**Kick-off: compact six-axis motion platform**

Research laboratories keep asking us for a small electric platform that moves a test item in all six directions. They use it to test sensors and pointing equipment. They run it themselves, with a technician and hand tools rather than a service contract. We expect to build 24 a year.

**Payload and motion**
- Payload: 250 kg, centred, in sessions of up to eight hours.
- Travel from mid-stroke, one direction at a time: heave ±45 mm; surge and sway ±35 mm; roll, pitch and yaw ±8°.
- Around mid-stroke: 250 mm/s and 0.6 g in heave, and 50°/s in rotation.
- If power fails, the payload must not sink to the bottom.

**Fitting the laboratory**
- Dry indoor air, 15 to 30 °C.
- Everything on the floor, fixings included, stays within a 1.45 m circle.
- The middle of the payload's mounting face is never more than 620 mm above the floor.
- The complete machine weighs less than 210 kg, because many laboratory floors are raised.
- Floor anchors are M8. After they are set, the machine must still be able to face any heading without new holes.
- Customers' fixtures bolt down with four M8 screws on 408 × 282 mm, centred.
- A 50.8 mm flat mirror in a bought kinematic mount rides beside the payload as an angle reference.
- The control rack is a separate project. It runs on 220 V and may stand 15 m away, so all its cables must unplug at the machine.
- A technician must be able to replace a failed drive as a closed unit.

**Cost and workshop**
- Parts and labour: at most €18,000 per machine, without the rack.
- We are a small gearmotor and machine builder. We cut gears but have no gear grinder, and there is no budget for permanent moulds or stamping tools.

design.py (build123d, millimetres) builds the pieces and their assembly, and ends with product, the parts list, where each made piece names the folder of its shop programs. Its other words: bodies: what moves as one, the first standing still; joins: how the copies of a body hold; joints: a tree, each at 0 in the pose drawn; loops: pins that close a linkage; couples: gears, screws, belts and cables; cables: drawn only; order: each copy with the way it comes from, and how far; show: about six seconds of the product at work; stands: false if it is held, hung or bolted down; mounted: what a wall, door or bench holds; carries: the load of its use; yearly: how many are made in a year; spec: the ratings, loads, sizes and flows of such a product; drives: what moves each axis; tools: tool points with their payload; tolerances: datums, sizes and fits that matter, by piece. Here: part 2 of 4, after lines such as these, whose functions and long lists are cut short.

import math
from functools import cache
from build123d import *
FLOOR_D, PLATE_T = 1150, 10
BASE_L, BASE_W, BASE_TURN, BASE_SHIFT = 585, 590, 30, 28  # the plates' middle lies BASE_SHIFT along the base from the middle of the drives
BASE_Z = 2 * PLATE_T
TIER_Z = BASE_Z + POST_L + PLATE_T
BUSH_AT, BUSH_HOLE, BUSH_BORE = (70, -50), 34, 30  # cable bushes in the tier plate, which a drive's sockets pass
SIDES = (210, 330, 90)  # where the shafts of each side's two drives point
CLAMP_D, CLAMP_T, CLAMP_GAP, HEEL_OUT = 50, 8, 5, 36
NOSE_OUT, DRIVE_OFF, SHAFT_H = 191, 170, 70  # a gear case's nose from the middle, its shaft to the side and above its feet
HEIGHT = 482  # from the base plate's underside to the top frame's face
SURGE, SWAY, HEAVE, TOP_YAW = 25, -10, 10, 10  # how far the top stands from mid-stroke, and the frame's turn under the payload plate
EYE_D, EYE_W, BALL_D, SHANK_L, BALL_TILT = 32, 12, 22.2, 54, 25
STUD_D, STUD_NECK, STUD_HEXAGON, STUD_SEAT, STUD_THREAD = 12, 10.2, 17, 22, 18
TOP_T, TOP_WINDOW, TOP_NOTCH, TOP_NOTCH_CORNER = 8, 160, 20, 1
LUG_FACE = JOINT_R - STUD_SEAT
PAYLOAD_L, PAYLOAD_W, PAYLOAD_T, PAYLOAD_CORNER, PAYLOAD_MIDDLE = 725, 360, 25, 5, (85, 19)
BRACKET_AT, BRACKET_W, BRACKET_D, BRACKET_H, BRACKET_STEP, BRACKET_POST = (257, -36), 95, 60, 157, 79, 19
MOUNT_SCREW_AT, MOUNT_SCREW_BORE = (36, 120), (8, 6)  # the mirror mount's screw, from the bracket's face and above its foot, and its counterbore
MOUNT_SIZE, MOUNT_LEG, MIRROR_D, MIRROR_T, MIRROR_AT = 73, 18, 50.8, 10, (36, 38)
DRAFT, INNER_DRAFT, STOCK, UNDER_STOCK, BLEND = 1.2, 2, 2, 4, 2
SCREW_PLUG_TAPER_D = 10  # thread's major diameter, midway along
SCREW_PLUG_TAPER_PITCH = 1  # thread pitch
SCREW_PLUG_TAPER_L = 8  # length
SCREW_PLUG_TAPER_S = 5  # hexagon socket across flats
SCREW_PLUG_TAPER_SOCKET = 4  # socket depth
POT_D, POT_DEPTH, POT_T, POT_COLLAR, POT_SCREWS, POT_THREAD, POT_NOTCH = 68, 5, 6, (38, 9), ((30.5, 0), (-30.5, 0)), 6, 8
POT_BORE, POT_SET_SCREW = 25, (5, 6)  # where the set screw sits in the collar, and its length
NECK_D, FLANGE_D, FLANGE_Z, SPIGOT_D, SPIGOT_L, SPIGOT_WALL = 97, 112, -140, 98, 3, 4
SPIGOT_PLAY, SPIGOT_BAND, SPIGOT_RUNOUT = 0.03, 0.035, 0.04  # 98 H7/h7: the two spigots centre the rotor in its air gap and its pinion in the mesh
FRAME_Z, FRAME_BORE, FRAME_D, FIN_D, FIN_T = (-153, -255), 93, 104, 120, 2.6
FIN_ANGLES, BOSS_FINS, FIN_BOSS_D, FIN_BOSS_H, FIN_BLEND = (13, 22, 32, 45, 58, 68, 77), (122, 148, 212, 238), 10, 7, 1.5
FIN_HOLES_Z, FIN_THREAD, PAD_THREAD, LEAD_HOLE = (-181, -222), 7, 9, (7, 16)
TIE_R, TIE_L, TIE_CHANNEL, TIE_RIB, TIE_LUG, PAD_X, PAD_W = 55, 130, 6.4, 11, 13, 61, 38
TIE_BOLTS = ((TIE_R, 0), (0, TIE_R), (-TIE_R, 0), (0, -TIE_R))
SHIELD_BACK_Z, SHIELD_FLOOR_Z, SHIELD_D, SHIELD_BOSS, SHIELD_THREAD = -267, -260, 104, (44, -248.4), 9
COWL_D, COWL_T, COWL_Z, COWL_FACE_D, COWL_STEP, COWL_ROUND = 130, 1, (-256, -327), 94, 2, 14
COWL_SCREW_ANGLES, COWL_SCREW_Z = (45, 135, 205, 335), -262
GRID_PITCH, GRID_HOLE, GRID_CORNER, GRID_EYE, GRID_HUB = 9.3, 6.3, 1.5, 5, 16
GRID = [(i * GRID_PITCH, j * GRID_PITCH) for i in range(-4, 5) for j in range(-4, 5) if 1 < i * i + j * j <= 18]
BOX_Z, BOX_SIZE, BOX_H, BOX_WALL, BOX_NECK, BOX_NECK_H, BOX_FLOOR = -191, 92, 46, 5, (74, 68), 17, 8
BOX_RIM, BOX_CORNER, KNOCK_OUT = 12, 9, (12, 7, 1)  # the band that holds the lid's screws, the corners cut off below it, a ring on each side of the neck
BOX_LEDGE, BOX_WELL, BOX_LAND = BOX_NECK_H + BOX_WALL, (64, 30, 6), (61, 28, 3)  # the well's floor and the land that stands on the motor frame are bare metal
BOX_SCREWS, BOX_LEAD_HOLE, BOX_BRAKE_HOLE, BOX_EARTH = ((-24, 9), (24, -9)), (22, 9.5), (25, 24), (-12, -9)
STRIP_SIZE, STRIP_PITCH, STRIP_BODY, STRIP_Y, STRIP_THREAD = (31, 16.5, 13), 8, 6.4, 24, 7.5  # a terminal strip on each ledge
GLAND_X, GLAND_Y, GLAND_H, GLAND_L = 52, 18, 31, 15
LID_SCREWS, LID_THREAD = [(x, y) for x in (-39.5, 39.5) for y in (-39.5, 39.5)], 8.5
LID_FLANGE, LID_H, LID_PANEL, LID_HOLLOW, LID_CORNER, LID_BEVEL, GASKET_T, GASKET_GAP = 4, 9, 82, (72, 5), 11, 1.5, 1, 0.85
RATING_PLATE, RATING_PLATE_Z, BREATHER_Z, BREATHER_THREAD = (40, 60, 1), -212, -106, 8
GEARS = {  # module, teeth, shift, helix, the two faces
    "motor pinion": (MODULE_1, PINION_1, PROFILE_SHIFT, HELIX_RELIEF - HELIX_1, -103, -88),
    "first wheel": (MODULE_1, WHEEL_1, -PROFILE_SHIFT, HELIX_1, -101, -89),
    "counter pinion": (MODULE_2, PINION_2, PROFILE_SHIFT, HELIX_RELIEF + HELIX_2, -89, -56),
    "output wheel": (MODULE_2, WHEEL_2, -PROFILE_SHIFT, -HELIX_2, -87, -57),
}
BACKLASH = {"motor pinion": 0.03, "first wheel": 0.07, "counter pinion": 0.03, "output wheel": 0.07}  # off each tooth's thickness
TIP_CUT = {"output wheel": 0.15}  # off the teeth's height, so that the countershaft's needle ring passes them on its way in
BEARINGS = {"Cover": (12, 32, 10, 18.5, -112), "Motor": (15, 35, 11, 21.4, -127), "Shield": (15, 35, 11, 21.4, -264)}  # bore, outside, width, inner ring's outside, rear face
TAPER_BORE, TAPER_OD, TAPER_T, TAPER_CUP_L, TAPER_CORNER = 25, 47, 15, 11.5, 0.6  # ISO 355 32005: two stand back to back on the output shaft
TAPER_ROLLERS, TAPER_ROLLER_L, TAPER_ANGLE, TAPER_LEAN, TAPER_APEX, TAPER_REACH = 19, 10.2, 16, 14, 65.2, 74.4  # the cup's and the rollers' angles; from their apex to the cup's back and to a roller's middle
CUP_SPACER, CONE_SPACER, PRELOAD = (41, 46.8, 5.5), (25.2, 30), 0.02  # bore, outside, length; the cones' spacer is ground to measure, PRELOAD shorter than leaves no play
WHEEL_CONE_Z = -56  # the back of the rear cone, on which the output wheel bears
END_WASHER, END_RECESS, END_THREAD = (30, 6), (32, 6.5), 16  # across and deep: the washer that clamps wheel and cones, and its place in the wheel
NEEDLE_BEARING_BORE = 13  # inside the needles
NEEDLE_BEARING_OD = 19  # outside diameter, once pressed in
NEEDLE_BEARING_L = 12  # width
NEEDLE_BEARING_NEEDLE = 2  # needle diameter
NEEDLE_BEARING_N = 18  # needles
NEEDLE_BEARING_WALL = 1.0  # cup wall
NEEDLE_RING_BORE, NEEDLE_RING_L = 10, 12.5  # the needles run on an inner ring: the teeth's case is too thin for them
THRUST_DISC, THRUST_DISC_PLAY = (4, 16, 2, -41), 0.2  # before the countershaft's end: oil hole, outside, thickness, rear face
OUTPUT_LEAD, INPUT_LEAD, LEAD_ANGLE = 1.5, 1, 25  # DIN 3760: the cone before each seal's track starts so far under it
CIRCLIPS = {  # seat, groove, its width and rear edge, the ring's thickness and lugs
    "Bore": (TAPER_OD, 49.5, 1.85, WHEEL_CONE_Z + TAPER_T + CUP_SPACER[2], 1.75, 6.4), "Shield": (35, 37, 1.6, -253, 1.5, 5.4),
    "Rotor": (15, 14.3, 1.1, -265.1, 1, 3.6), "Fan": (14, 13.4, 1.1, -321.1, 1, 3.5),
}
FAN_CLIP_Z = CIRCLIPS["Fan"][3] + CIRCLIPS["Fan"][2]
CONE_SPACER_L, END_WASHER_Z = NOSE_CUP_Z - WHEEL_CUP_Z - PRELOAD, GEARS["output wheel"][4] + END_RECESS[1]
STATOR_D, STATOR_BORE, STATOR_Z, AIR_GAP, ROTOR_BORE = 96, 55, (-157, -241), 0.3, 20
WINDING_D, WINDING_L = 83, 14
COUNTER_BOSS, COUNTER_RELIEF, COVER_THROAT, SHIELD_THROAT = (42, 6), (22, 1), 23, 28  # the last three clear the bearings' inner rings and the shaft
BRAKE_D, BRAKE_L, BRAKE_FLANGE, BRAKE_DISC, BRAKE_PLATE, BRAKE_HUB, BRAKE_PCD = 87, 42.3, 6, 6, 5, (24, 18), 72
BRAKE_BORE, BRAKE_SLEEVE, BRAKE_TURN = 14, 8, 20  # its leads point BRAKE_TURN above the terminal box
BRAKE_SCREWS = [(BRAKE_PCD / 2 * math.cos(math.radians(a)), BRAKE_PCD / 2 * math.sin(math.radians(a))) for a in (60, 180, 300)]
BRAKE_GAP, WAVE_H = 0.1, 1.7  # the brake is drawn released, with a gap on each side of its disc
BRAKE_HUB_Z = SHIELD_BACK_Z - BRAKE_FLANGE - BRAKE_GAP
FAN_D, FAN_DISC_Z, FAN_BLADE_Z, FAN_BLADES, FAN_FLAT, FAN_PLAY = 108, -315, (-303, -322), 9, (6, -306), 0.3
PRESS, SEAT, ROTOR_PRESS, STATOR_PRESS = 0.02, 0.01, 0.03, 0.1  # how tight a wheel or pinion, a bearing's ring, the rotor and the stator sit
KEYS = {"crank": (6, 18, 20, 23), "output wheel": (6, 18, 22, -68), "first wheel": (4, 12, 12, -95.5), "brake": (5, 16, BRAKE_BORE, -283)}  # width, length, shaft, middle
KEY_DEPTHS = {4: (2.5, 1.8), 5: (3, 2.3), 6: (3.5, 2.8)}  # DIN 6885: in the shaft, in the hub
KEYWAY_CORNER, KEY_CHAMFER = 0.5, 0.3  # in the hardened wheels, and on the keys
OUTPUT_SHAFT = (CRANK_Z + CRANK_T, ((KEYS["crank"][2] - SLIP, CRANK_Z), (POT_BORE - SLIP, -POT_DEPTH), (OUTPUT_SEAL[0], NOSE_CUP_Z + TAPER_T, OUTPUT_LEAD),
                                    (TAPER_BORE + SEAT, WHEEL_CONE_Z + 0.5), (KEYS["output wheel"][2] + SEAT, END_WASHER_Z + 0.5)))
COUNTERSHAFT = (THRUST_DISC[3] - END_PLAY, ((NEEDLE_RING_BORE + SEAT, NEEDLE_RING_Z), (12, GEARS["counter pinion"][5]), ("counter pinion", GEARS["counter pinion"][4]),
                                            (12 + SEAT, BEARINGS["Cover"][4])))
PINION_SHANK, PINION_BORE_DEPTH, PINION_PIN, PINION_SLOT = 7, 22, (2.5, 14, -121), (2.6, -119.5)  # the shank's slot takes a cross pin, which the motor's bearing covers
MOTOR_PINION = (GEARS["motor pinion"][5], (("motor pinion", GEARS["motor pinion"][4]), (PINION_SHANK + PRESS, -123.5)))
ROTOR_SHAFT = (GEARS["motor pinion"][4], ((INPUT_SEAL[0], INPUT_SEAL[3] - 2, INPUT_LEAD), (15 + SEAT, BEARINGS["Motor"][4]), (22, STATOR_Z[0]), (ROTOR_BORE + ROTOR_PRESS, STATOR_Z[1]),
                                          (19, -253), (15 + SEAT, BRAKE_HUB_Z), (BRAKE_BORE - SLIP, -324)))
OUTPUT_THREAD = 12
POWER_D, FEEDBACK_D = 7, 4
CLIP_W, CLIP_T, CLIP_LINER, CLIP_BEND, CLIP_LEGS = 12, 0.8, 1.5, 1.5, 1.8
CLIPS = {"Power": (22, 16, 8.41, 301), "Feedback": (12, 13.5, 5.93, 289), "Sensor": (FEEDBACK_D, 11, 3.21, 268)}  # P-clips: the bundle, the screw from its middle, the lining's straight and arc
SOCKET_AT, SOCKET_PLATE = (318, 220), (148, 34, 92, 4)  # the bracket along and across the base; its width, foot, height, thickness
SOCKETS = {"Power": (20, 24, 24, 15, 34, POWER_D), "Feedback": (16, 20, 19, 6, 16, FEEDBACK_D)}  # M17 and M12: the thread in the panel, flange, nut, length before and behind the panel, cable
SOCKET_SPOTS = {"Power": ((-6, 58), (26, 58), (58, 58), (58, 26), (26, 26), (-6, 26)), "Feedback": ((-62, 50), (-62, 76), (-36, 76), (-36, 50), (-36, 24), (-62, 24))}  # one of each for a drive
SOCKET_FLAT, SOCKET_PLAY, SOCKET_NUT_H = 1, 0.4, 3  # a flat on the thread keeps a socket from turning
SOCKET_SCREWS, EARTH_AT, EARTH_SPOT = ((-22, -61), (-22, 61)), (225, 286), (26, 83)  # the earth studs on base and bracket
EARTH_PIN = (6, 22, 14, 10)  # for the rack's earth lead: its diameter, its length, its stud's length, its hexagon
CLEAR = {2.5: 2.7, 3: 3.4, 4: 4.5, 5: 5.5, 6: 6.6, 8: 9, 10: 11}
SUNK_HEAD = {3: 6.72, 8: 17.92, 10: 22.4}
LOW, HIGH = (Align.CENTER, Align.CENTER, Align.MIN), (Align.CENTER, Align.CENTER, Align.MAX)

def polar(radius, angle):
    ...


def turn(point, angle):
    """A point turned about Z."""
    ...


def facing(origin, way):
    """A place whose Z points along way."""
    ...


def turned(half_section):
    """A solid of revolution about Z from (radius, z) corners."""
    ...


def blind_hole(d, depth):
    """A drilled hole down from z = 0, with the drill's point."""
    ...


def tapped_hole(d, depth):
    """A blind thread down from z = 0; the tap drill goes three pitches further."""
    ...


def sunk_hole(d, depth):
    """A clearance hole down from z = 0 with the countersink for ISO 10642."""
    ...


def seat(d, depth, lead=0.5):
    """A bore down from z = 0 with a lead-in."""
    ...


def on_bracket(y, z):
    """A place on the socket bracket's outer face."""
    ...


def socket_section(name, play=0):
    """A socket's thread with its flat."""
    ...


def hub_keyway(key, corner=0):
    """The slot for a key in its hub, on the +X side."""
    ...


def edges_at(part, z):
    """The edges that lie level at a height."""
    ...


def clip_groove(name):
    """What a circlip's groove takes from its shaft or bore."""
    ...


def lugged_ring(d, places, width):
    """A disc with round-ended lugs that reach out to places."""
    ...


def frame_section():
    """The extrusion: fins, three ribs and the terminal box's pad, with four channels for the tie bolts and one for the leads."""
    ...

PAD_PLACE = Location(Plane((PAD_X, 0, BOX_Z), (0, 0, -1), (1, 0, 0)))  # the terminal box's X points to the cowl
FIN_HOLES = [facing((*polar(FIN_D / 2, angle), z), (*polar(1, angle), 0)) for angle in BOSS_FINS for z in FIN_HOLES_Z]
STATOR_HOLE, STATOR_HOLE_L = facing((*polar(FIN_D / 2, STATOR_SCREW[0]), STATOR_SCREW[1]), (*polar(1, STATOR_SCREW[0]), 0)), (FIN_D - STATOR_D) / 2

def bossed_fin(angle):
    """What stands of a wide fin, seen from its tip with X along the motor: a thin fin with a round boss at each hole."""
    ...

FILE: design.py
def make_motor_frame():
    """The stator swells the frame as it is shrunk in, so the two spigot bores are sized after that, true to its bore."""
    front, rear = FRAME_Z
    with BuildPart() as frame:
        extrude(Plane.XY.offset(rear) * frame_section(), front - rear)
        for angle in BOSS_FINS:
            with BuildSketch(Plane((*polar(FIN_D / 2, angle), 0), (0, 0, 1), (*polar(1, angle), 0))):
                with Locations(((front + rear) / 2, 0)):
                    Rectangle(front - rear, FIN_BOSS_D + 2)
                add(bossed_fin(angle), mode=Mode.SUBTRACT)
            extrude(amount=-FIN_BOSS_H, mode=Mode.SUBTRACT)
        with Locations((0, 0, front), facing((0, 0, rear), (0, 0, -1))):
            add(seat(SPIGOT_D, SPIGOT_L + 1), mode=Mode.SUBTRACT)
        with Locations((0, 0, front - SPIGOT_L - 1)):
            add(seat(STATOR_D - STATOR_PRESS, front - SPIGOT_L - 1 - STATOR_Z[1]), mode=Mode.SUBTRACT)
        for d, places in ((5, BOX_SCREWS), (4, [BOX_EARTH])):
            with Locations(*[PAD_PLACE * Pos(*at) for at in places]):
                add(tapped_hole(d, PAD_THREAD), mode=Mode.SUBTRACT)
        with Locations(PAD_PLACE * Pos(*BOX_LEAD_HOLE)):
            Cylinder(LEAD_HOLE[0] / 2, LEAD_HOLE[1], align=HIGH, mode=Mode.SUBTRACT)
        with Locations(*FIN_HOLES):  # for feet, where the motor is sold with them
            add(tapped_hole(4, FIN_THREAD), mode=Mode.SUBTRACT)
        with Locations(STATOR_HOLE):
            Cylinder(4 / 2, STATOR_HOLE_L + 1, align=HIGH, mode=Mode.SUBTRACT)
    return frame.part


def shield_outline():
    with BuildSketch() as outline:
        add(lugged_ring(SHIELD_D, TIE_BOLTS, TIE_LUG))
        with Locations(*[Location((0, 0), angle) for angle in COWL_SCREW_ANGLES]):
            Rectangle(COWL_D / 2, TIE_LUG, align=(Align.MIN, Align.CENTER))
        Circle(COWL_D / 2 - COWL_T - 0.1, mode=Mode.INTERSECT)
        fillet([corner for corner in outline.vertices() if abs(math.hypot(corner.X, corner.Y) - SHIELD_D / 2) < 0.01], 3.2)
    return outline.sketch


COWL_SCREWS = [facing((*polar(COWL_D / 2, angle), COWL_SCREW_Z), (*polar(1, angle), 0)) for angle in COWL_SCREW_ANGLES]
BRAKE_HOLES = [turn(at, BRAKE_TURN) for at in BRAKE_SCREWS]


def make_rear_shield():
    """Carries the bearing that locates the rotor, the brake and the cowl."""
    bearing, face = BEARINGS["Shield"], FRAME_Z[1]
    with BuildPart() as shield:
        extrude(Plane.XY.offset(SHIELD_BACK_Z) * shield_outline(), face - SHIELD_BACK_Z)
        with Locations((0, 0, face)):
            Cylinder((SPIGOT_D - SPIGOT_PLAY) / 2, SPIGOT_L, align=LOW)
        with Locations((0, 0, SHIELD_FLOOR_Z)):
            Cylinder(SPIGOT_D / 2 - SPIGOT_WALL, 20, align=LOW, mode=Mode.SUBTRACT)
            Cylinder(SHIELD_BOSS[0] / 2, SHIELD_BOSS[1] - SHIELD_FLOOR_Z, align=LOW)
        with Locations((0, 0, SHIELD_BOSS[1])):
            add(seat(bearing[1], SHIELD_BOSS[1] - bearing[4]), mode=Mode.SUBTRACT)
        add(clip_groove("Shield"), mode=Mode.SUBTRACT)
        for d, places in ((SHIELD_THROAT, [(0, 0)]), (CLEAR[5], TIE_BOLTS), (4, BRAKE_HOLES)):
            with Locations(*[(*at, SHIELD_BACK_Z) for at in places]):
                Cylinder(d / 2, face - SHIELD_BACK_Z, align=LOW, mode=Mode.SUBTRACT)
        with Locations(*[place * Pos(0, 0, -COWL_T) for place in COWL_SCREWS]):
            add(tapped_hole(4, SHIELD_THREAD), mode=Mode.SUBTRACT)
    return shield.part


COWL_L = COWL_Z[0] - COWL_Z[1] - COWL_T
COWL_PLACE = Pos(0, 0, COWL_Z[1] + COWL_T)


def cowl_inside():
    """The line of the mandrel, from the middle of the grid to the rim."""
    face, wall = COWL_FACE_D / 2, COWL_D / 2 - COWL_T
    with BuildLine() as line:
        FilletPolyline((0, 0), (face - COWL_STEP, 0), (face, COWL_STEP), (wall - COWL_ROUND, COWL_STEP), radius=2)
        RadiusArc((wall - COWL_ROUND, COWL_STEP), (wall, COWL_STEP + COWL_ROUND), -COWL_ROUND)
        Line((wall, COWL_STEP + COWL_ROUND), (wall, COWL_L))
    return line.wire()


def hub_openings():
    """The four openings that the grid's solid middle cuts short."""
    reach = GRID_PITCH + GRID_HOLE / 2
    with BuildSketch() as openings:
        with PolarLocations(reach, 4):
            RectangleRounded(reach - GRID_HUB / 2, GRID_HOLE, GRID_CORNER, align=(Align.MAX, Align.CENTER))
    return openings.sketch


def make_fan_cowl():
    """The inside of its grid lies on z = 0."""
    # The bead round the grid is a step, since the cowl is spun
    inside = cowl_inside()
    outside = inside.offset_2d(COWL_T, side=Side.RIGHT, closed=False)
    with BuildPart() as cowl:
        with BuildSketch(Plane.XZ):
            with BuildLine():
                add([inside, outside])
                Line((0, 0), (0, -COWL_T))
                Line((COWL_D / 2 - COWL_T, COWL_L), (COWL_D / 2, COWL_L))
            make_face()
        revolve(axis=Axis.Z)
        with BuildSketch():
            with Locations(*GRID):
                RectangleRounded(GRID_HOLE, GRID_HOLE, GRID_CORNER)
            add(hub_openings())
            Circle(GRID_EYE / 2)
        extrude(amount=-COWL_T, mode=Mode.SUBTRACT)
        with Locations(*[COWL_PLACE.inverse() * place for place in COWL_SCREWS]):
            Cylinder(CLEAR[4] / 2, 4 * COWL_T, mode=Mode.SUBTRACT)
    return cowl.part


def make_fan():
    """Radial blades, for both ways of turning, whose tips reach forward round the brake. Its sleeve holds the brake's hub.."""
    (flat, flat_z), (front, rear) = FAN_FLAT, FAN_BLADE_Z
    with BuildPart() as fan:
        with Locations((0, 0, FAN_CLIP_Z)):
            Cylinder(BRAKE_BORE / 2 + 3, BRAKE_HUB_Z - BRAKE_HUB[1] - FAN_PLAY - FAN_CLIP_Z, align=LOW)
        with Locations((0, 0, FAN_DISC_Z)):
            Cylinder(FAN_D / 2 - 5, 2, align=HIGH)
        for start, end, root in ((FAN_DISC_Z, rear, 18), (FAN_DISC_Z, front, BRAKE_D / 2 + 2.5)):
            with BuildSketch(Plane.XY.offset(start)):
                with PolarLocations(FAN_D / 2, FAN_BLADES):
                    Rectangle(FAN_D / 2 - root, 2, align=(Align.MAX, Align.CENTER))
            extrude(amount=end - start)
        with Locations((0, 0, FAN_CLIP_Z)):
            Cylinder((BRAKE_BORE + FAN_PLAY) / 2, 40, align=LOW, mode=Mode.SUBTRACT)
        with Locations((-flat - FAN_PLAY / 2, 0, FAN_CLIP_Z)):
            Box(2, 9, flat_z - 4 - FAN_CLIP_Z, align=(Align.MAX, Align.CENTER, Align.MIN))
    return fan.part


def box_opening():
    with BuildSketch() as opening:
        Rectangle(BOX_SIZE - 2 * BOX_WALL, BOX_SIZE - 2 * BOX_WALL)
        with Locations(*LID_SCREWS):
            Rectangle(11, 11, mode=Mode.SUBTRACT)
        fillet(opening.vertices(), 3.2)
    return opening.sketch


@cache
def terminal_box_hollow():
    """As the core leaves it, with stock in the well."""
    top, (length, width, corner) = BOX_H + STOCK, BOX_WELL
    with BuildPart() as hollow:
        extrude(Plane.XY.offset(top) * box_opening(), BOX_LEDGE - top, taper=DRAFT)
        fillet(hollow.edges().group_by(Axis.Z)[0], 2)
        with BuildSketch(Plane.XY.offset(BOX_LEDGE)):
            RectangleRounded(length - 2 * STOCK, width - 2 * STOCK, corner - STOCK)
        extrude(amount=BOX_FLOOR + STOCK - BOX_LEDGE, taper=INNER_DRAFT)
        fillet(hollow.edges().group_by(Axis.Z)[0], 2)
    return hollow.part


@cache
def terminal_box_form():
    """The casting's outside, parted at the rim, with stock on the rim, the seat and the gland boss."""
    top = BOX_H + STOCK
    with BuildPart() as casting:
        with BuildSketch(Plane.XY.offset(top)):
            RectangleRounded(BOX_SIZE + 1, BOX_SIZE + 1, 7)
        extrude(amount=-STOCK - BOX_RIM, taper=DRAFT)
        with BuildSketch(Plane.XY.offset(top)) as body:
            Rectangle(BOX_SIZE, BOX_SIZE)
            chamfer(body.vertices(), BOX_CORNER)
            fillet(body.vertices(), 3)
        extrude(amount=BOX_NECK_H - top, taper=DRAFT)
        with BuildSketch(Plane.XY.offset(top)):
            with Locations((GLAND_X + STOCK, 0)):
                RectangleRounded(20, 2 * GLAND_Y + 28, 3, align=(Align.MAX, Align.CENTER))
        extrude(amount=BOX_NECK_H - top, taper=DRAFT)
        with BuildSketch(Plane.XY.offset(BOX_NECK_H)):
            RectangleRounded(*BOX_NECK, 8)
        extrude(amount=-BOX_NECK_H - STOCK, taper=DRAFT)
        fillet([edge for edge in edges_at(casting, BOX_NECK_H) if max(abs(edge.center().X), abs(edge.center().Y)) < BOX_NECK[0] / 2 + 1], BLEND)
    return casting.part


GLAND_PLACES = [facing((GLAND_X, y, GLAND_H), (1, 0, 0)) for y in (-GLAND_Y, GLAND_Y)]
KNOCK_OUTS = [facing((0, side * BOX_NECK[1] / 2, BOX_NECK_H / 2), (0, side, 0)) for side in (-1, 1)]
STRIP_HOLES = [(x, y) for y in (-STRIP_Y, STRIP_Y) for x in (-STRIP_PITCH, STRIP_PITCH)]


def make_terminal_box():
    """Its land stands on the motor frame at z = 0, inside the gasket. The earth screw goes through the floor into that frame."""
    with BuildPart() as box:
        add(terminal_box_form())
        add(terminal_box_hollow(), mode=Mode.SUBTRACT)
        split(bisect_by=Plane.XY.offset(GASKET_GAP), keep=Keep.TOP)
        split(bisect_by=Plane.XY.offset(BOX_H), keep=Keep.BOTTOM)
        split(bisect_by=Plane.YZ.offset(GLAND_X), keep=Keep.BOTTOM)
        with BuildSketch():
            RectangleRounded(*BOX_LAND)
        extrude(amount=GASKET_GAP)
        with BuildSketch(Plane.XY.offset(BOX_FLOOR)):
            RectangleRounded(*BOX_WELL)
        extrude(amount=BOX_LEDGE - BOX_FLOOR, mode=Mode.SUBTRACT)
        with Locations(*[(*at, BOX_H) for at in LID_SCREWS]):
            add(tapped_hole(4, LID_THREAD), mode=Mode.SUBTRACT)
        with Locations(*[(*at, BOX_LEDGE) for at in STRIP_HOLES]):
            add(tapped_hole(2.5, STRIP_THREAD), mode=Mode.SUBTRACT)
        for d, places in ((CLEAR[5], [*BOX_SCREWS, BOX_BRAKE_HOLE]), (LEAD_HOLE[0], [BOX_LEAD_HOLE]), (CLEAR[4], [BOX_EARTH])):
            with Locations(*places):
                Cylinder(d / 2, BOX_LEDGE, align=LOW, mode=Mode.SUBTRACT)
        with Locations(*GLAND_PLACES):
            Cylinder(16 / 2, 14, align=HIGH, mode=Mode.SUBTRACT)
        with Locations(*KNOCK_OUTS):
            add(ring(KNOCK_OUT[1], KNOCK_OUT[0], 2 * KNOCK_OUT[2], -KNOCK_OUT[2]), mode=Mode.SUBTRACT)
    return box.part


def lid_panel():
    with BuildSketch() as panel:
        Rectangle(LID_PANEL, LID_PANEL)
        chamfer(panel.vertices(), LID_CORNER)
        fillet(panel.vertices(), 5)
    return panel.sketch


def lid_hollow():
    with BuildSketch() as hollow:
        RectangleRounded(LID_HOLLOW[0], LID_HOLLOW[0], 14)
    return hollow.sketch


def make_terminal_lid():
    with BuildPart() as lid:
        with BuildSketch():
            RectangleRounded(BOX_SIZE, BOX_SIZE, 7)
            with Locations(*LID_SCREWS):
                Circle(CLEAR[4] / 2, mode=Mode.SUBTRACT)
        extrude(amount=LID_FLANGE)
        extrude(lid_panel(), LID_H)
        chamfer(lid.edges().group_by(Axis.Z)[-1], LID_BEVEL)
        extrude(lid_hollow(), LID_HOLLOW[1], mode=Mode.SUBTRACT)
    return lid.part


def gasket_outline():
    with BuildSketch() as outline:
        RectangleRounded(BOX_SIZE, BOX_SIZE, 7)
        add(box_opening(), mode=Mode.SUBTRACT)
        with Locations(*LID_SCREWS):
            Circle(CLEAR[4] / 2, mode=Mode.SUBTRACT)
    return outline.sketch


def make_lid_gasket():
    with BuildPart() as gasket:
        extrude(gasket_outline(), GASKET_T)
    return gasket.part


def pad_gasket_outline():
    with BuildSketch() as outline:
        RectangleRounded(BOX_NECK[0] - 2, PAD_W - 2, 2)
        RectangleRounded(BOX_LAND[0] + 1, BOX_LAND[1] + 1, BOX_LAND[2], mode=Mode.SUBTRACT)
    return outline.sketch


def make_pad_gasket():
    """Between the motor frame and the terminal box, round the box's land, which sets its squeeze."""
    with BuildPart() as gasket:
        extrude(pad_gasket_outline(), GASKET_T)
    return gasket.part


def make_rating_plate():
    with BuildPart() as plate:
        with BuildSketch():
            RectangleRounded(*RATING_PLATE[:2], 3)
        extrude(amount=RATING_PLATE[2])
    return plate.part


# Gears and shafts


def gear_radii(name):
    """Root, pitch and tip radius."""
    module, teeth, shift, helix, *_ = GEARS[name]
    pitch = module * teeth / math.cos(math.radians(helix)) / 2
    return pitch - module * (1.25 - shift), pitch, pitch + module * (1 + shift) - TIP_CUT.get(name, 0)


def gear_lead(name):
    return 2 * math.pi * gear_radii(name)[1] / math.tan(math.radians(GEARS[name][3]))


def twist_to(pinion, wheel):
    """How far a pinion's teeth have wound from the middle of its face to the middle of its wheel's."""
    return 360 * (sum(GEARS[wheel][4:]) - sum(GEARS[pinion][4:])) / 2 / gear_lead(pinion)


def helical_teeth(name):
    """Involute teeth of 20 degrees; halfway across the face a tooth stands on +X."""
    module, teeth, shift, helix, rear, front = GEARS[name]
    root, pitch, tip = gear_radii(name)
    tangent = math.tan(math.radians(20))
    base = pitch * math.cos(math.atan(tangent / math.cos(math.radians(helix))))

    def involute(radius):
        angle = math.acos(min(base / radius, 1))
        return math.tan(angle) - angle

    def half_tooth(radius):
        return math.degrees((math.pi / 2 + 2 * shift * tangent - BACKLASH[name] / module) / teeth + involute(pitch) - involute(radius))

    twist = 360 * (front - rear) / gear_lead(name)
    radii = [root + (tip - root) * step / 4 for step in range(5)]
    with BuildSketch(Plane.XY.offset(rear)) as section:
        with BuildLine():
            for tooth in range(teeth):
                middle = 360 * tooth / teeth - twist / 2
                rising = [polar(radius, middle - half_tooth(radius)) for radius in radii]
                falling = [polar(radius, middle + half_tooth(radius)) for radius in radii[::-1]]
                Spline(*rising)
                Line(rising[-1], falling[0])
                Spline(*falling)
                Line(falling[-1], polar(root, middle + 360 / teeth - half_tooth(root)))
        make_face()
    return Solid.extrude_linear_with_rotation(section.sketch.face(), (0, 0, rear), (0, 0, front - rear), twist)


def shaft_outline(shaft, toothed=2):
    """(radius, z) along a shaft from its front, with a lead-in on every seat; teeth at their root (0) or tip (2)."""
    start, steps = shaft
    radii = [gear_radii(d)[toothed] if d in GEARS else d / 2 for d, *_ in steps]
    outline = []
    for k, (d, end, *cone) in enumerate(steps):
        lead = 0 if d in GEARS or start - end < 2 else 0.3
        rises, falls = k == 0 or radii[k] > radii[k - 1] + lead, k == len(steps) - 1 or radii[k] > radii[k + 1] + lead
        under, along = (cone[0], cone[0] / math.tan(math.radians(LEAD_ANGLE))) if cone else (lead, lead)
        outline += [(radii[k] - under, start), (radii[k], start - along)] if rises and lead else [(radii[k], start)]
        outline += [(radii[k], end + lead), (radii[k] - lead, end)] if falls and lead else [(radii[k], end)]
        start = end
    return outline


def plain_shaft(shaft):
    outline = shaft_outline(shaft, toothed=0)
    return turned([(0, outline[0][1]), *outline, (0, outline[-1][1])])


def key_place(key):
    """The middle of a keyway's floor, on the shaft's +X side."""
    width, _, shaft, middle = KEYS[key]
    return Location(Plane((shaft / 2 - KEY_DEPTHS[width][0], 0, middle), (0, 0, 1), (1, 0, 0)))


def parallel_key(key):
    width, length, *_ = KEYS[key]
    with BuildPart() as part:
        with BuildSketch():
            SlotOverall(length, width)
        extrude(amount=width)
        chamfer(part.edges().group_by(Axis.Z)[-1], KEY_CHAMFER)
    return part.part


def make_output_shaft():
    """The seal runs on the collar that the front cone bears on."""
    with BuildPart() as shaft:
        add(plain_shaft(OUTPUT_SHAFT))
        add([key_place(key) * parallel_key(key) for key in ("crank", "output wheel")], mode=Mode.SUBTRACT)
        with Locations((0, 0, OUTPUT_SHAFT[0])):
            add(tapped_hole(6, OUTPUT_THREAD), mode=Mode.SUBTRACT)
        with Locations(facing((0, 0, OUTPUT_SHAFT[1][-1][1]), (0, 0, -1))):
            add(tapped_hole(8, END_THREAD), mode=Mode.SUBTRACT)
    return shaft.part


def spacer(bore, outside, length):
    with BuildPart() as sleeve:
        Cylinder(outside / 2, length, align=LOW)
        Cylinder(bore / 2, length, align=LOW, mode=Mode.SUBTRACT)
    return sleeve.part


def make_cup_spacer():
    """One lies on each side of the circlip, so that the preload passes through steel only."""
    return spacer(*CUP_SPACER)


def make_cone_spacer():
    """Sets the preload: about 1.5 kN, at which the shaft alone turns with 0.5 to 1 N m."""
    return spacer(*CONE_SPACER, CONE_SPACER_L)


def make_end_washer():
    """Its screw draws the output wheel, both cones and their spacer against the shaft's collar."""
    d, thickness = END_WASHER
    with BuildPart() as washer:
        Cylinder(d / 2, thickness, align=LOW)
        with Locations((0, 0, thickness)):
            add(sunk_hole(8, thickness), mode=Mode.SUBTRACT)
    return washer.part


def make_countershaft():
    """Both seats lie under the pinion's root, so that the hob needs no groove; the first wheel stops on the teeth."""
    with BuildPart() as shaft:
        add(plain_shaft(COUNTERSHAFT))
        with Locations((0, 0, GEARS["counter pinion"][4])):
            Cylinder(gear_radii("counter pinion")[2], GEARS["counter pinion"][5] - GEARS["counter pinion"][4], align=LOW, mode=Mode.SUBTRACT)
        add(helical_teeth("counter pinion"))
        add(key_place("first wheel") * parallel_key("first wheel"), mode=Mode.SUBTRACT)
    return shaft.part


def make_thrust_disc():
    """Takes the countershaft's thrust when the torque reverses; the payload's goes to the ball bearing."""
    with BuildPart() as disc:
        Cylinder(THRUST_DISC[1] / 2, THRUST_DISC[2], align=LOW)
        Cylinder(THRUST_DISC[0] / 2, THRUST_DISC[2], align=LOW, mode=Mode.SUBTRACT)
    return disc.part


def make_motor_pinion():
    """A shank pinion, so that the motor's bearing can stand close behind the teeth."""
    slot, slot_z = PINION_SLOT
    with BuildPart() as pinion:
        add(plain_shaft(MOTOR_PINION))
        split(bisect_by=Plane.XY.offset(GEARS["motor pinion"][4]), keep=Keep.BOTTOM)
        add(helical_teeth("motor pinion"))
        with Locations((0, 0, slot_z)):
            Box(2 * PINION_SHANK, slot, PINION_SHANK, align=HIGH, mode=Mode.SUBTRACT)
    return pinion.part


PINION_PIN_PLACE = facing((0, 0, PINION_PIN[2]), (1, 0, 0))


def make_rotor_shaft():
    with BuildPart() as shaft:
        add(plain_shaft(ROTOR_SHAFT))
        with Locations((0, 0, ROTOR_SHAFT[0])):
            add([blind_hole(PINION_SHANK, PINION_BORE_DEPTH), seat(PINION_SHANK, 1, lead=0.4)], mode=Mode.SUBTRACT)
        with Locations(PINION_PIN_PLACE):
            Cylinder((PINION_PIN[0] - PRESS) / 2, 2 * PINION_PIN[1], mode=Mode.SUBTRACT)
        add([clip_groove(name) for name in ("Rotor", "Fan")], mode=Mode.SUBTRACT)
        add(key_place("brake") * parallel_key("brake"), mode=Mode.SUBTRACT)
        with Locations((-FAN_FLAT[0], 0, FAN_FLAT[1])):
            Box(2, 10, 20, align=(Align.MAX, Align.CENTER, Align.MAX), mode=Mode.SUBTRACT)
    return shaft.part

WHEEL_HUBS = {"first wheel": (22, BEARINGS["Cover"][4] + BEARINGS["Cover"][2]), "output wheel": (36, WHEEL_CONE_Z)}  # diameter and face


def wheel_ends(name):
    """The rear and the front face, with the hub."""
    faces = (*GEARS[name][4:], WHEEL_HUBS[name][1])
    return min(faces), max(faces)


def gear_wheel(name):
    """Keyed, and pressed on cold; its low, wide hub bears on a bearing's inner ring."""
    (rear, front), (hub, face) = wheel_ends(name), WHEEL_HUBS[name]
    middle = (rear + front) / 2
    with BuildPart() as wheel:
        add(helical_teeth(name))
        with BuildSketch(Plane.XY.offset(middle)):
            Circle(hub / 2)
        extrude(amount=face - middle)
        with Locations((0, 0, front)):
            add(seat(KEYS[name][2] + SEAT - PRESS, front - rear, lead=0.4), mode=Mode.SUBTRACT)
        extrude(Plane.XY.offset(rear) * hub_keyway(name, KEYWAY_CORNER), front - rear, mode=Mode.SUBTRACT)
    return wheel.part


def make_first_wheel():
    return gear_wheel("first wheel")


def make_output_wheel():
    with BuildPart() as wheel:
        add(gear_wheel("output wheel"))
        with BuildPart(Plane.XY.offset(END_WASHER_Z), mode=Mode.SUBTRACT) as recess:
            Cylinder(END_RECESS[0] / 2, END_RECESS[1], align=HIGH)
            fillet(recess.edges().group_by(Axis.Z)[-1], KEYWAY_CORNER)
    return wheel.part


# Bought parts

SOCKET_HEADS = {3: (5.5, 2.5), 4: (7, 3), 5: (8.5, 4), 6: (10, 5), 8: (13, 6)}  # ISO 4762: head, key


def hexagon(across_flats, height, z=0):
    with BuildPart() as prism:
        with BuildSketch(Plane.XY.offset(z)):
            RegularPolygon(across_flats / 2, 6, major_radius=False)
        extrude(amount=height)
    return prism.part


def ring(bore, outside, height, z=0):
    return turned([(bore / 2, z), (outside / 2, z), (outside / 2, z + height), (bore / 2, z + height)])


def cap_screw(d, length):
    head, key = SOCKET_HEADS[d]
    with BuildPart() as screw:
        add(turned([(0, -length), (d / 2 - 0.4, -length), (d / 2, 0.4 - length), (d / 2, 0), (head / 2, 0), (head / 2, 0.9 * d), (head / 2 - 0.1 * d, d), (0, d)]))
        add(hexagon(key, d, 0.45 * d), mode=Mode.SUBTRACT)
    return screw.part


def sunk_screw(d, length):
    head = SUNK_HEAD[d] / 2
    with BuildPart() as screw:
        add(turned([(0, -length), (0.4 * d, -length), (d / 2, 0.1 * d - length), (d / 2, d / 2 - head), (head, 0), (0, 0)]))
        add(hexagon({3: 2, 8: 5, 10: 6}[d], d, -0.44 * d), mode=Mode.SUBTRACT)
    return screw.part


def pan_screw(d, length):
    with BuildPart() as screw:
        add(turned([(0, -length), (d / 2 - 0.4, -length), (d / 2, 0.4 - length), (d / 2, 0), (d, 0), (d, 0.35 * d), (0.6 * d, 0.77 * d), (0, 0.77 * d)]))
        with Locations((0, 0, 0.77 * d)):
            Box(d, 0.2 * d, 0.45 * d, align=HIGH, mode=Mode.SUBTRACT)
            Box(0.2 * d, d, 0.45 * d, align=HIGH, mode=Mode.SUBTRACT)
    return screw.part


SCREWS = {  # standard, thread, length, finish
    "Clamp screw": ("ISO4762", 8, 30, "blackened steel"), "Foot screw": ("ISO4762", 8, 20, "zinc steel"),
    "Crank screw": ("ISO4762", 8, 30, "zinc steel"), "Payload screw": ("ISO4762", 8, 25, "zinc steel"), "Bracket screw": ("ISO4762", 8, 40, "zinc steel"),
    "Cover screw": ("ISO4762", 5, 20, "zinc steel"), "Box screw": ("ISO4762", 5, 16, "zinc steel"),
    "Stop screw": ("ISO4762", 5, 10, "blackened steel"), "Clip screw": ("ISO4762", 5, 10, "zinc steel"), "Socket bracket screw": ("ISO4762", 6, 12, "zinc steel"),
    "Earth stud": ("ISO4762", 6, 10, "zinc steel"), "Brake screw": ("ISO4762", 4, 50, "zinc steel"), "Terminal screw": ("ISO7045", 2.5, 12, "zinc steel"),
    "Mount screw": ("ISO4762", 4, 20, "zinc steel"), "Post screw": ("ISO10642", 10, 25, "dark grey steel"), "Lug screw": ("ISO10642", 8, 20, "blackened steel"),
    "Potentiometer screw": ("ISO10642", 3, 10, "blackened steel"), "Cowl screw": ("ISO7045", 4, 8, "zinc steel"), "Lid screw": ("ISO7045", 4, 12, "zinc steel"),
    "Earth screw": ("ISO4762", 4, 16, "zinc steel"), "End screw": ("ISO10642", 8, 20, "blackened steel"),
}


@cache
def make_screw(name):
    standard, d, length, _ = SCREWS[name]
    return {"ISO4762": cap_screw, "ISO10642": sunk_screw, "ISO7045": pan_screw}[standard](d, length)


def make_floor_screw():
    """Drawn down to the floor's face."""
    return cap_screw(8, PLATE_T + CLAMP_T + FOOT_WASHER[2])  # its end and its anchor in the building's floor are left out


def nut(d, across_flats, height):
    with BuildPart() as part:
        add(hexagon(across_flats, height))
        add(turned([(d / 2, 0), (across_flats / 2, 0), (0.6 * across_flats, 0.06 * across_flats), (0.6 * across_flats, height - 0.06 * across_flats), (across_flats / 2, height), (d / 2, height)]), mode=Mode.INTERSECT)
    return part.part


def raceway(radius, width, end=0):
    """The line between a bearing's rings, with the groove that its balls run in."""
    return [(radius, end), (radius, 0.3 * width), (radius - 0.7, 0.4 * width), (radius - 0.7, 0.6 * width), (radius, 0.7 * width), (radius, width - end)]


def make_inner_ring(name):
    bore, _, width, inner, _ = BEARINGS[name]
    return turned([(bore / 2, 0), *raceway(inner / 2, width), (bore / 2, width)])


def make_outer_ring(name):
    """With its balls."""
    _, outside, width, inner, _ = BEARINGS[name]
    lip = 0.42 * outside
    return turned([(lip, 0.3), (lip, 0), (outside / 2, 0), (outside / 2, width), (lip, width), (lip, width - 0.3), *raceway(inner / 2 + 0.03, width, 0.3)[::-1]])


def taper_radius(angle, z):
    """Of a cone from the taper bearing's apex, so far from the cup's back."""
    return (TAPER_APEX + z) * math.tan(math.radians(angle))


@cache
def make_taper_cup():
    """Its back lies on z = 0."""
    with BuildPart() as cup:
        Cylinder(TAPER_OD / 2, TAPER_CUP_L, align=LOW)
        fillet(cup.edges().group_by(Axis.Z)[0], TAPER_CORNER)
        Cone(*[taper_radius(TAPER_ANGLE, z) + 0.03 for z in (0, TAPER_CUP_L)], TAPER_CUP_L, align=LOW, mode=Mode.SUBTRACT)
    return cup.part


@cache
def make_taper_cone():
    """With its rollers and their cage; its back lies on z = TAPER_T."""
    bore, low, high, half = TAPER_BORE / 2, 0.13 * TAPER_T, 0.81 * TAPER_T, TAPER_ANGLE - TAPER_LEAN
    small, large = (taper_radius(TAPER_LEAN - half, z) + 0.05 for z in (low, high))
    with BuildPart() as cone:
        add(turned([(bore, 0), (small + 0.6, 0), (small + 0.6, low), (small, low), (large, high), (large + 1.8, high), (large + 1.8, TAPER_T), (bore + TAPER_CORNER, TAPER_T), (bore, TAPER_T - TAPER_CORNER)]))
        add(turned([(taper_radius(TAPER_LEAN, z) + out, z) for z, out in ((low - 1, 0.4), (low - 1, 1), (high + 1, 1), (high + 1, 0.4))]))
        with Locations(*[Rot(0, 0, 360 * k / TAPER_ROLLERS) * Pos(0, 0, -TAPER_APEX) * Rot(0, TAPER_LEAN, 0) * Pos(0, 0, TAPER_REACH) for k in range(TAPER_ROLLERS)]):
            Cone(*[(TAPER_REACH + end * TAPER_ROLLER_L / 2) * math.tan(math.radians(half)) for end in (-1, 1)], TAPER_ROLLER_L)
    return cone.part


def dowel(d, length):
    return turned([(0, 0), (0.4 * d, 0), (d / 2, 0.1 * d), (d / 2, length - 0.1 * d), (0.4 * d, length), (0, length)])


def make_needle_bearing_cup():
    with BuildPart() as cup:
        Cylinder(NEEDLE_BEARING_OD / 2, NEEDLE_BEARING_L)
        fillet(cup.edges().filter_by(GeomType.CIRCLE), 0.8 * NEEDLE_BEARING_WALL)  # drawn and rolled over
        Cylinder(NEEDLE_BEARING_OD / 2 - NEEDLE_BEARING_WALL, NEEDLE_BEARING_L - 2 * NEEDLE_BEARING_WALL, mode=Mode.SUBTRACT)
        Cylinder(NEEDLE_BEARING_BORE / 2 + 0.2 * NEEDLE_BEARING_NEEDLE, NEEDLE_BEARING_L, mode=Mode.SUBTRACT)  # the lips keep the cage in
    return Pos(0, 0, NEEDLE_BEARING_L / 2) * cup.part


def make_needle_bearing_needles():
    middle, room = (NEEDLE_BEARING_BORE + NEEDLE_BEARING_NEEDLE) / 2, NEEDLE_BEARING_L - 2 * NEEDLE_BEARING_WALL
    with BuildPart() as needles:
        Cylinder(middle + 0.25 * NEEDLE_BEARING_NEEDLE, room - 0.2)  # the cage
        Cylinder(middle - 0.2 * NEEDLE_BEARING_NEEDLE, room, mode=Mode.SUBTRACT)
        with PolarLocations(middle, NEEDLE_BEARING_N):
            Cylinder(NEEDLE_BEARING_NEEDLE / 2 - 0.01, room - 0.4 * NEEDLE_BEARING_NEEDLE - 0.6)
    return Pos(0, 0, NEEDLE_BEARING_L / 2) * needles.part


def make_needle_ring():
    with BuildPart() as track:
        add(spacer(NEEDLE_RING_BORE, NEEDLE_BEARING_BORE - SEAT, NEEDLE_RING_L))
        chamfer(track.edges().filter_by(GeomType.CIRCLE), 0.3)
    return track.part


def make_screw_plug_taper_plug():
    with BuildPart() as plug:
        with Locations((0, 0, -SCREW_PLUG_TAPER_L / 2)):  # the thread tapers 1:16
            Cone(SCREW_PLUG_TAPER_D / 2 - SCREW_PLUG_TAPER_L / 64, SCREW_PLUG_TAPER_D / 2 + SCREW_PLUG_TAPER_L / 64, SCREW_PLUG_TAPER_L)
        chamfer(plug.edges().group_by(Axis.Z)[0] + plug.edges().group_by(Axis.Z)[-1], 0.6 * SCREW_PLUG_TAPER_PITCH)
        with BuildSketch():
            RegularPolygon(SCREW_PLUG_TAPER_S / 2, 6, major_radius=False)
        extrude(amount=-SCREW_PLUG_TAPER_SOCKET, mode=Mode.SUBTRACT)
    return plug.part


def make_shaft_seal(seal):
    """The air side lies on z = 0."""
    shaft, bore, width, _ = seal
    r, out = shaft / 2, bore / 2
    return turned([(r + 0.8, 0), (out, 0), (out, width), (out - 1.3, width), (out - 1.3, 1.4), (r + 2, 1.4), (r + 2, width - 1), (r + 0.8, width - 1), (r, width - 2), (r, width - 2.5), (r + 0.8, 2)])


def make_shaft_circlip(name):
    """DIN 471, as it sits in its groove."""
    _, groove, _, _, thick, lug = CIRCLIPS[name]
    inner = groove / 2
    with BuildPart() as clip:
        with BuildSketch():
            with Locations((0, 0.12 * lug)):
                Circle(inner + 0.5 * lug)
            Rectangle(2.8 * lug, inner + lug, align=(Align.CENTER, Align.MAX))
            Circle(inner + lug, mode=Mode.INTERSECT)
            Circle(inner, mode=Mode.SUBTRACT)
            Rectangle(0.8 * lug, inner + lug, align=(Align.CENTER, Align.MAX), mode=Mode.SUBTRACT)
        extrude(amount=thick)
    return clip.part


def make_bore_circlip(name):
    """DIN 472, as it sits in its groove."""
    _, groove, _, _, thick, lug = CIRCLIPS[name]
    outer = groove / 2
    with BuildPart() as clip:
        with BuildSketch():
            Circle(outer)
            with Locations((0, -0.13 * lug)):
                Circle(outer - 0.55 * lug, mode=Mode.SUBTRACT)
            with Locations((0, -outer)):
                Rectangle(2.7 * lug, 0.95 * lug, align=(Align.CENTER, Align.MIN))
            Circle(outer, mode=Mode.INTERSECT)
            Rectangle(1.15 * lug, outer, align=(Align.CENTER, Align.MAX), mode=Mode.SUBTRACT)
        extrude(amount=thick)
    return clip.part


def make_wave_washer():
    """Pressed to its working height; it stands 3.8 high when free."""
    wave = (WAVE_H - 0.4) / 2
    rims = [Edge.make_spline([(*polar(d / 2, angle), wave + wave * math.cos(math.radians(3 * angle))) for angle in range(0, 360, 10)], periodic=True) for d in (29, 34.6)]
    with BuildPart() as washer:
        extrude(Face.make_surface_from_curves(*rims), amount=0.4, dir=(0, 0, 1))
    return washer.part


def stator_slots():
    with BuildSketch() as slots:
        with PolarLocations(STATOR_BORE / 2 + 8, 24):
            Rectangle(12, 4)
    return slots.sketch


def make_stator_core():
    with BuildPart() as core:
        add(ring(STATOR_BORE, STATOR_D, STATOR_Z[0] - STATOR_Z[1], STATOR_Z[1]))
        extrude(Plane.XY.offset(STATOR_Z[1]) * stator_slots(), STATOR_Z[0] - STATOR_Z[1], mode=Mode.SUBTRACT)
    return core.part


def make_stator_winding():
    inner, outer = STATOR_BORE / 2 + 1.5, WINDING_D / 2
    with BuildPart() as winding:
        extrude(Plane.XY.offset(STATOR_Z[1]) * stator_slots(), STATOR_Z[0] - STATOR_Z[1])
        for z, way in zip(STATOR_Z, (1, -1)):
            add(turned([(inner, z), (outer, z), (outer, z + way * (WINDING_L - 3)), (outer - 3, z + way * WINDING_L), (inner + 3, z + way * WINDING_L), (inner, z + way * (WINDING_L - 3))]))
    return winding.part


def make_cage_rotor():
    (front, rear), r = STATOR_Z, STATOR_BORE / 2 - AIR_GAP
    return turned([(ROTOR_BORE / 2, front), (16, front), (17, front + 6), (r - 1.5, front + 6), (r, front), (r, rear), (r - 1.5, rear - 6), (17, rear - 6), (16, rear), (ROTOR_BORE / 2, rear)])


BRAKE_PLACE = Location(Plane((0, 0, SHIELD_BACK_Z), (1, 0, 0), (0, 0, -1)))
BRAKE_BODY_PLACE = Rot(0, 0, BRAKE_TURN) * BRAKE_PLACE
BRAKE_COIL_Z = BRAKE_FLANGE + BRAKE_DISC + BRAKE_PLATE + 2 * BRAKE_GAP


def make_brake_body():
    """Coil body and friction flange on three sleeves; its springs press the plate on the disc."""
    with BuildPart() as body:
        add(ring(BRAKE_HUB[0] + 1, BRAKE_D, BRAKE_FLANGE))
        add(ring(BRAKE_HUB[0] + 1, BRAKE_D, BRAKE_L - BRAKE_COIL_Z, BRAKE_COIL_Z))
        with Locations(*BRAKE_SCREWS):
            Cylinder(BRAKE_SLEEVE / 2, BRAKE_L, align=LOW)
            Cylinder(2.15, BRAKE_L, align=LOW, mode=Mode.SUBTRACT)
    return body.part


def make_brake_plate():
    with BuildPart() as plate:
        add(ring(BRAKE_HUB[0] + 1, BRAKE_D - 1, BRAKE_PLATE, BRAKE_COIL_Z - BRAKE_PLATE))
        with Locations(*BRAKE_SCREWS):
            Cylinder(BRAKE_SLEEVE / 2 + 0.2, BRAKE_L, align=LOW, mode=Mode.SUBTRACT)
    return plate.part


def make_brake_disc():
    with BuildPart() as disc:
        add(ring(BRAKE_BORE, BRAKE_PCD - BRAKE_SLEEVE - 2, BRAKE_DISC, BRAKE_FLANGE + BRAKE_GAP))
        add(ring(BRAKE_BORE, *BRAKE_HUB, BRAKE_FLANGE + BRAKE_GAP))
        extrude(hub_keyway("brake"), BRAKE_L, mode=Mode.SUBTRACT)
    return disc.part


def make_potentiometer():
    """A hollow-shaft potentiometer that closes the nose; its rear face lies on z = 0."""
    with BuildPart() as body:
        add(ring(POT_COLLAR[0] + 0.2, POT_D - 0.2, POT_T))
        with Locations(*[(*at, POT_T) for at in POT_SCREWS]):
            add(sunk_hole(3, POT_T), mode=Mode.SUBTRACT)
    return body.part


COLLAR_SCREW_Z = POT_DEPTH + POT_SET_SCREW[0]


def make_potentiometer_collar():
    """Carries the wiper; a set screw holds it on the shaft, where it is turned to zero."""
    with BuildPart() as collar:
        add(ring(POT_BORE + 0.05, POT_COLLAR[0], POT_COLLAR[1] + POT_DEPTH - 0.5, 0.5))
        with Locations(facing((0, 0, COLLAR_SCREW_Z), (0, 1, 0))):
            Cylinder(3 / 2, POT_COLLAR[0], align=LOW, mode=Mode.SUBTRACT)
    return collar.part


def set_screw(d, length):
    with BuildPart() as screw:
        add(turned([(0, -length), (d / 3, -length), (d / 2, d / 6 - length), (d / 2, 0), (0, 0)]))
        add(hexagon(d / 2, d, -0.66 * d), mode=Mode.SUBTRACT)
    return screw.part


def make_grommet(hole, bore, length):
    """A long rubber sleeve; its lip lies on z = 0."""
    return turned([(bore / 2, 1.5), (hole / 2 + 1, 1.5), (hole / 2 + 1, 0), (hole / 2, 0), (hole / 2, -length), (bore / 2, -length)])


def make_thermal_protector():
    """A bimetal switch that is bonded to the end winding."""
    with BuildPart() as protector:
        Box(8, 16, 4, align=HIGH)
        fillet(protector.edges().filter_by(Axis.Y), 1.5)
    return protector.part


POLES, WIRE_H = [(n - 1.5) * STRIP_PITCH for n in range(4)], 3.4  # along a terminal strip, and how high its wires lie


def make_terminal_board():
    """A strip of four poles, each in its own plastic sleeve. One takes the phases and their star point, the other the brake's pair and the protector's."""
    length, width, height = STRIP_SIZE
    with BuildPart() as strip:
        Box(length - 2, 5, 2.5, align=LOW)
        with Locations(*[(x, 0) for x in POLES]):
            Box(STRIP_PITCH - 1, width, STRIP_BODY, align=LOW)
            with GridLocations(1, 8.4, 1, 2):
                Cylinder(3, height, align=LOW)
                with Locations((0, 0, height)):
                    Cylinder(2.2, 1.5, align=HIGH, mode=Mode.SUBTRACT)
        with Locations(*[facing((x, 0, WIRE_H), (0, 1, 0)) for x in POLES]):
            Cylinder(1.4, width, mode=Mode.SUBTRACT)
        with GridLocations(STRIP_PITCH, 1, 3, 1):
            Cylinder(CLEAR[2.5] / 2, height, align=LOW, mode=Mode.SUBTRACT)
    return strip.part


def make_gland():
    with BuildPart() as gland:
        add(turned([(4.5, -GLAND_L), (8, -GLAND_L), (8, 0), (7.6, 0), (7.6, 6), (9.5, 6), (9.5, 16), (7.5, 20), (POWER_D / 2, 20), (POWER_D / 2, 10), (4.5, 10)]))
        for height, z in ((3.5, 0), (7, 7)):
            with Locations((0, 0, z)):
                add(nut(12, 19, height))
    return gland.part


def make_blanking_plug():
    with BuildPart() as plug:
        add(turned([(0, -7), (8, -7), (8, 0), (10, 0), (10, 2), (9, 3), (0, 3)]))
        with Locations((0, 0, 3)):
            Box(20, 1.6, 1.8, align=HIGH, mode=Mode.SUBTRACT)
    return plug.part


def make_breather():
    with BuildPart() as breather:
        add(turned([(1, -5), (2.5, -5), (2.5, 0), (3.5, 0), (3.5, 8), (2, 10), (0, 10), (0, 6), (1, 6)]))
        add(nut(4, 8, 4))
    return breather.part


def make_rod_end():
    """The ball's centre is the origin, the shank points to +Z and the eye faces along X."""
    with BuildPart() as eye:
        Cylinder(EYE_D / 2, EYE_W, rotation=(0, 90, 0))
        fillet(eye.edges().filter_by(GeomType.CIRCLE), 2.5)
        add(turned([(0, 13), (5.9, 13), (6.8, 17), (STUD_D / 2, 24), (STUD_D / 2, SHANK_L - 1), (STUD_D / 2 - 1, SHANK_L), (0, SHANK_L)]))
        Sphere(BALL_D / 2 + 0.03, mode=Mode.SUBTRACT)
    return eye.part


def make_ball_stud():
    """The ball with its riveted stud, which points to -Z."""
    tip, r, neck, face = -STUD_SEAT - STUD_THREAD, STUD_D / 2, STUD_NECK / 2, 8
    with BuildPart() as stud:
        Sphere(BALL_D / 2)
        split(bisect_by=Plane.XY.offset(face), keep=Keep.BOTTOM)
        add(turned([(0, tip), (r - 1, tip), (r, tip + 1), (r, -STUD_SEAT), (r + 1, -STUD_SEAT + 6), (neck, -12), (neck, 0), (0, 0)]))
        with Locations((0, 0, -STUD_SEAT)):
            add(nut(6, STUD_HEXAGON, 6))
        with Locations((0, 0, face)):
            Cone(1, 3.5, 2, align=HIGH, mode=Mode.SUBTRACT)
    return stud.part


def make_mirror_mount():
    """The corner of its L-shaped back is the origin; the mirror faces -Y."""
    x, z = MIRROR_AT
    with BuildPart() as mount:
        with BuildSketch(Plane.XZ) as back:
            Polygon((0, 0), (MOUNT_SIZE, 0), (MOUNT_SIZE, MOUNT_LEG), (MOUNT_LEG / 2, MOUNT_LEG), (MOUNT_LEG / 2, MOUNT_SIZE), (0, MOUNT_SIZE), align=None)
            chamfer(back.vertices().group_by(Axis.X)[-1], 3)
        extrude(amount=-42)
        with BuildSketch(Plane.XZ):
            with Locations(MIRROR_AT):
                RegularPolygon(MIRROR_D / 2 + 3.5, 8, major_radius=False, rotation=22.5)
            Rectangle(x + MIRROR_D / 2, z, align=(Align.MIN, Align.MIN))
        extrude(amount=-MIRROR_T - 3)
        with Locations(facing((x, 0, z), (0, -1, 0))):
            Cylinder(MIRROR_D / 2, MIRROR_T - 1, align=HIGH, mode=Mode.SUBTRACT)
        with Locations(*[facing((u, 42, v), (0, 1, 0)) for u, v in ((MOUNT_SIZE - 9, 9), (MOUNT_LEG / 2 - 2, MOUNT_SIZE - 9))]):  # the two adjusters
            Cylinder(2, 12, align=LOW)
            with Locations((0, 0, 12)):
                Cylinder(6.5, 10, align=LOW)
        with Locations(facing((0, *MOUNT_HOLE), (-1, 0, 0))):
            Cylinder(4 / 2, MOUNT_LEG / 2, align=HIGH, mode=Mode.SUBTRACT)
    return mount.part


MOUNT_BACK = 6  # behind the bracket's face
MOUNT_HOLE = (MOUNT_SCREW_AT[0] - MOUNT_BACK, MOUNT_SCREW_AT[1] - BRACKET_STEP)


def make_cable_bush():
    return turned([(BUSH_BORE / 2, 2), (BUSH_HOLE / 2 + 2, 2), (BUSH_HOLE / 2 + 2, 0), (BUSH_HOLE / 2, 0), (BUSH_HOLE / 2, -PLATE_T - 1), (BUSH_BORE / 2, -PLATE_T - 1)])


def make_clip_band(name):
    """Drawn closed. The bundle runs along Y, the screw stands on +X."""
    bundle, screw, *_ = CLIPS[name]
    loop, bend, end = bundle / 2 + CLIP_LINER + CLIP_T / 2, CLIP_BEND + CLIP_T / 2, screw + CLIP_W / 2
    middle, upper = loop + CLIP_T / 2, CLIP_LEGS - CLIP_T / 2
    fall = math.degrees(math.asin((middle - upper - bend) / (loop + bend)))
    knee = polar(loop + bend, fall)[0]
    with BuildPart() as band:
        with BuildLine(Plane.XZ) as path:
            Line((end, CLIP_T / 2), (0, CLIP_T / 2))
            CenterArc((0, middle), loop, -90, -270 - fall)
            CenterArc((knee, upper + bend), bend, 180 - fall, 90 + fall)
            Line((knee, upper), (end, upper))
        with BuildSketch(Plane((end, 0, CLIP_T / 2), (0, 1, 0), (-1, 0, 0))):
            Rectangle(CLIP_W, CLIP_T)
        sweep(path=path.line)
        with Locations((screw, 0)):
            Cylinder(5.3 / 2, 10, mode=Mode.SUBTRACT)
        fillet(band.edges().filter_by(Axis.Z).group_by(Axis.X)[-1], 0.4 * CLIP_W)
    return band.part


def make_clip_liner(name):
    """A rubber channel that grips the band's edges."""
    bundle, _, straight, arc = CLIPS[name]
    with BuildPart() as liner:
        with BuildSketch(Plane.YZ) as channel:
            with Locations((0, CLIP_LINER / 2)):
                Rectangle(CLIP_W + 2.4, 2 * CLIP_T + CLIP_LINER)
            with Locations((0, CLIP_T / 2)):
                Rectangle(CLIP_W + 0.1, CLIP_T + 0.1, mode=Mode.SUBTRACT)
            with Locations((0, -0.5)):
                Rectangle(CLIP_W - 4, 1.2, mode=Mode.SUBTRACT)
        extrude(amount=straight)
        revolve(channel.sketch, axis=Axis((0, 0, clip_height(name)), (0, 1, 0)), revolution_arc=arc)
        split(bisect_by=Plane.XY)
    return liner.part


def clip_height(name):
    """Of the bundle's middle."""
    return CLIP_T + CLIP_LINER + CLIPS[name][0] / 2


def make_socket(name):
    """A keyed panel socket on a drive's cable, whose screen it clamps. It goes in from behind: the flange bears on z = 0, the mouth points to +Z."""
    thread, flange, _, front, rear, cable = SOCKETS[name]
    mouth, inner, body = SOCKET_PLATE[3] + front, thread / 2 - 2.5, flange / 2 - 2
    with BuildPart() as socket:
        extrude(socket_section(name), mouth)
        add(turned([(0, 0), (flange / 2, 0), (flange / 2, -3), (body, -3), (body, 5 - rear), (cable / 2 + 2, -rear), (cable / 2, -rear), (cable / 2, -6), (0, -6)]))
        with Locations((0, 0, mouth)):
            Cylinder(inner, 9, align=HIGH, mode=Mode.SUBTRACT)
        with Locations((0, 0, mouth - 9)):
            with Locations((0, inner)):
                Box(1.5, 2, 9, align=LOW)
            with PolarLocations(0.5 * inner, {"Power": 9, "Feedback": 3}[name]):  # all pins are drawn alike
                Cylinder(0.5, 6, align=LOW)
    return socket.part


def make_socket_nut(name):
    return nut(SOCKETS[name][0], SOCKETS[name][2], SOCKET_NUT_H)


def make_earth_pin():
    """The rack's earth lead latches in its groove. The hexagon bears on z = 0, the stud points to -Z."""
    d, length, stud, across_flats = EARTH_PIN
    r, groove = d / 2, length - 8
    with BuildPart() as pin:
        add(turned([(0, -stud), (r - 0.5, -stud), (r, 0.5 - stud), (r, groove - 1), (r - 0.5, groove - 0.5), (r - 0.5, groove + 0.5), (r, groove + 1), (r, length - 1), (r - 1, length), (0, length)]))
        add(nut(4, across_flats, 4))
    return pin.part


RING_TERMINALS = {"Earth": (6.4, 10, 1.7, 23, 5.5, 3.8, 8), "Motor earth": (4.3, 8, 0.8, 16, 3.2, 1.6, 5)}  # hole, palm and its thickness, length, the tube, its bore and length


def make_ring_terminal(name):
    """The wire leaves toward +X."""
    hole, palm, thick, length, tube, bore, barrel = RING_TERMINALS[name]
    end, flat = length - palm / 2, hole + 0.3  # the palm stays flat under a washer
    with BuildPart() as terminal:
        with BuildSketch():
            Circle(palm / 2)
            Rectangle(flat + 0.1, palm, align=(Align.MIN, Align.CENTER))
            Circle(hole / 2, mode=Mode.SUBTRACT)
        extrude(amount=thick)
        for x, width, height, corner in ((flat, palm, thick, 0.2 * thick), (end - barrel, tube, tube, tube / 2 - 0.02)):
            with BuildSketch(Plane.YZ.offset(x)):
                with Locations((0, height / 2)):
                    RectangleRounded(width, height, corner)
        loft()
        with Locations(facing((end, 0, tube / 2), (1, 0, 0))):
            Cylinder(tube / 2, barrel, align=HIGH)
            Cylinder(bore / 2, barrel, align=HIGH, mode=Mode.SUBTRACT)
        with Locations((end - barrel + 1.3, 0, tube)):  # to see that the wire is home
            Cylinder(0.2 * bore, tube, mode=Mode.SUBTRACT)
    return terminal.part


# Where things stand. Drives 1, 3 and 5 are the lower tier, 2, 4 and 6 the upper.

DRIVES = range(6)
TOP = Location((SURGE, SWAY, PLATE_T + HEIGHT))
TOP_FRAME = TOP * Rot(0, 0, TOP_YAW)
BRACKET = TOP * Pos(*BRACKET_AT, PAYLOAD_T)
MOUNT = BRACKET * Pos(BRACKET_POST, MOUNT_BACK, BRACKET_STEP)
SOCKET_BRACKET = Rot(0, 0, BASE_TURN) * Pos(*SOCKET_AT, BASE_Z)
SOCKET_PLACES = {name: [SOCKET_BRACKET * Location(on_bracket(*spot).offset(-SOCKET_PLATE[3])) for spot in spots] for name, spots in SOCKET_SPOTS.items()}
EARTH, EARTH_POST = Rot(0, 0, BASE_TURN) * Pos(*EARTH_AT, BASE_Z), SOCKET_BRACKET * Location(on_bracket(*EARTH_SPOT))
MOTOR_EARTH = Pos(*BOX_EARTH, BOX_FLOOR)
FLIP = Rot(180, 0, 0)


@cache
def drive(k):
    side, tier = divmod(k, 2)
    return Rot(0, 0, SIDES[side]) * Location(Plane((NOSE_OUT, (DRIVE_OFF, -DRIVE_OFF)[tier], (BASE_Z, TIER_Z)[tier] + SHAFT_H), (0, 1, 0), (1, 0, 0)))


def lug(side):
    return TOP_FRAME * Rot(0, 0, side) * Pos(LUG_FACE, 0, -TOP_T)
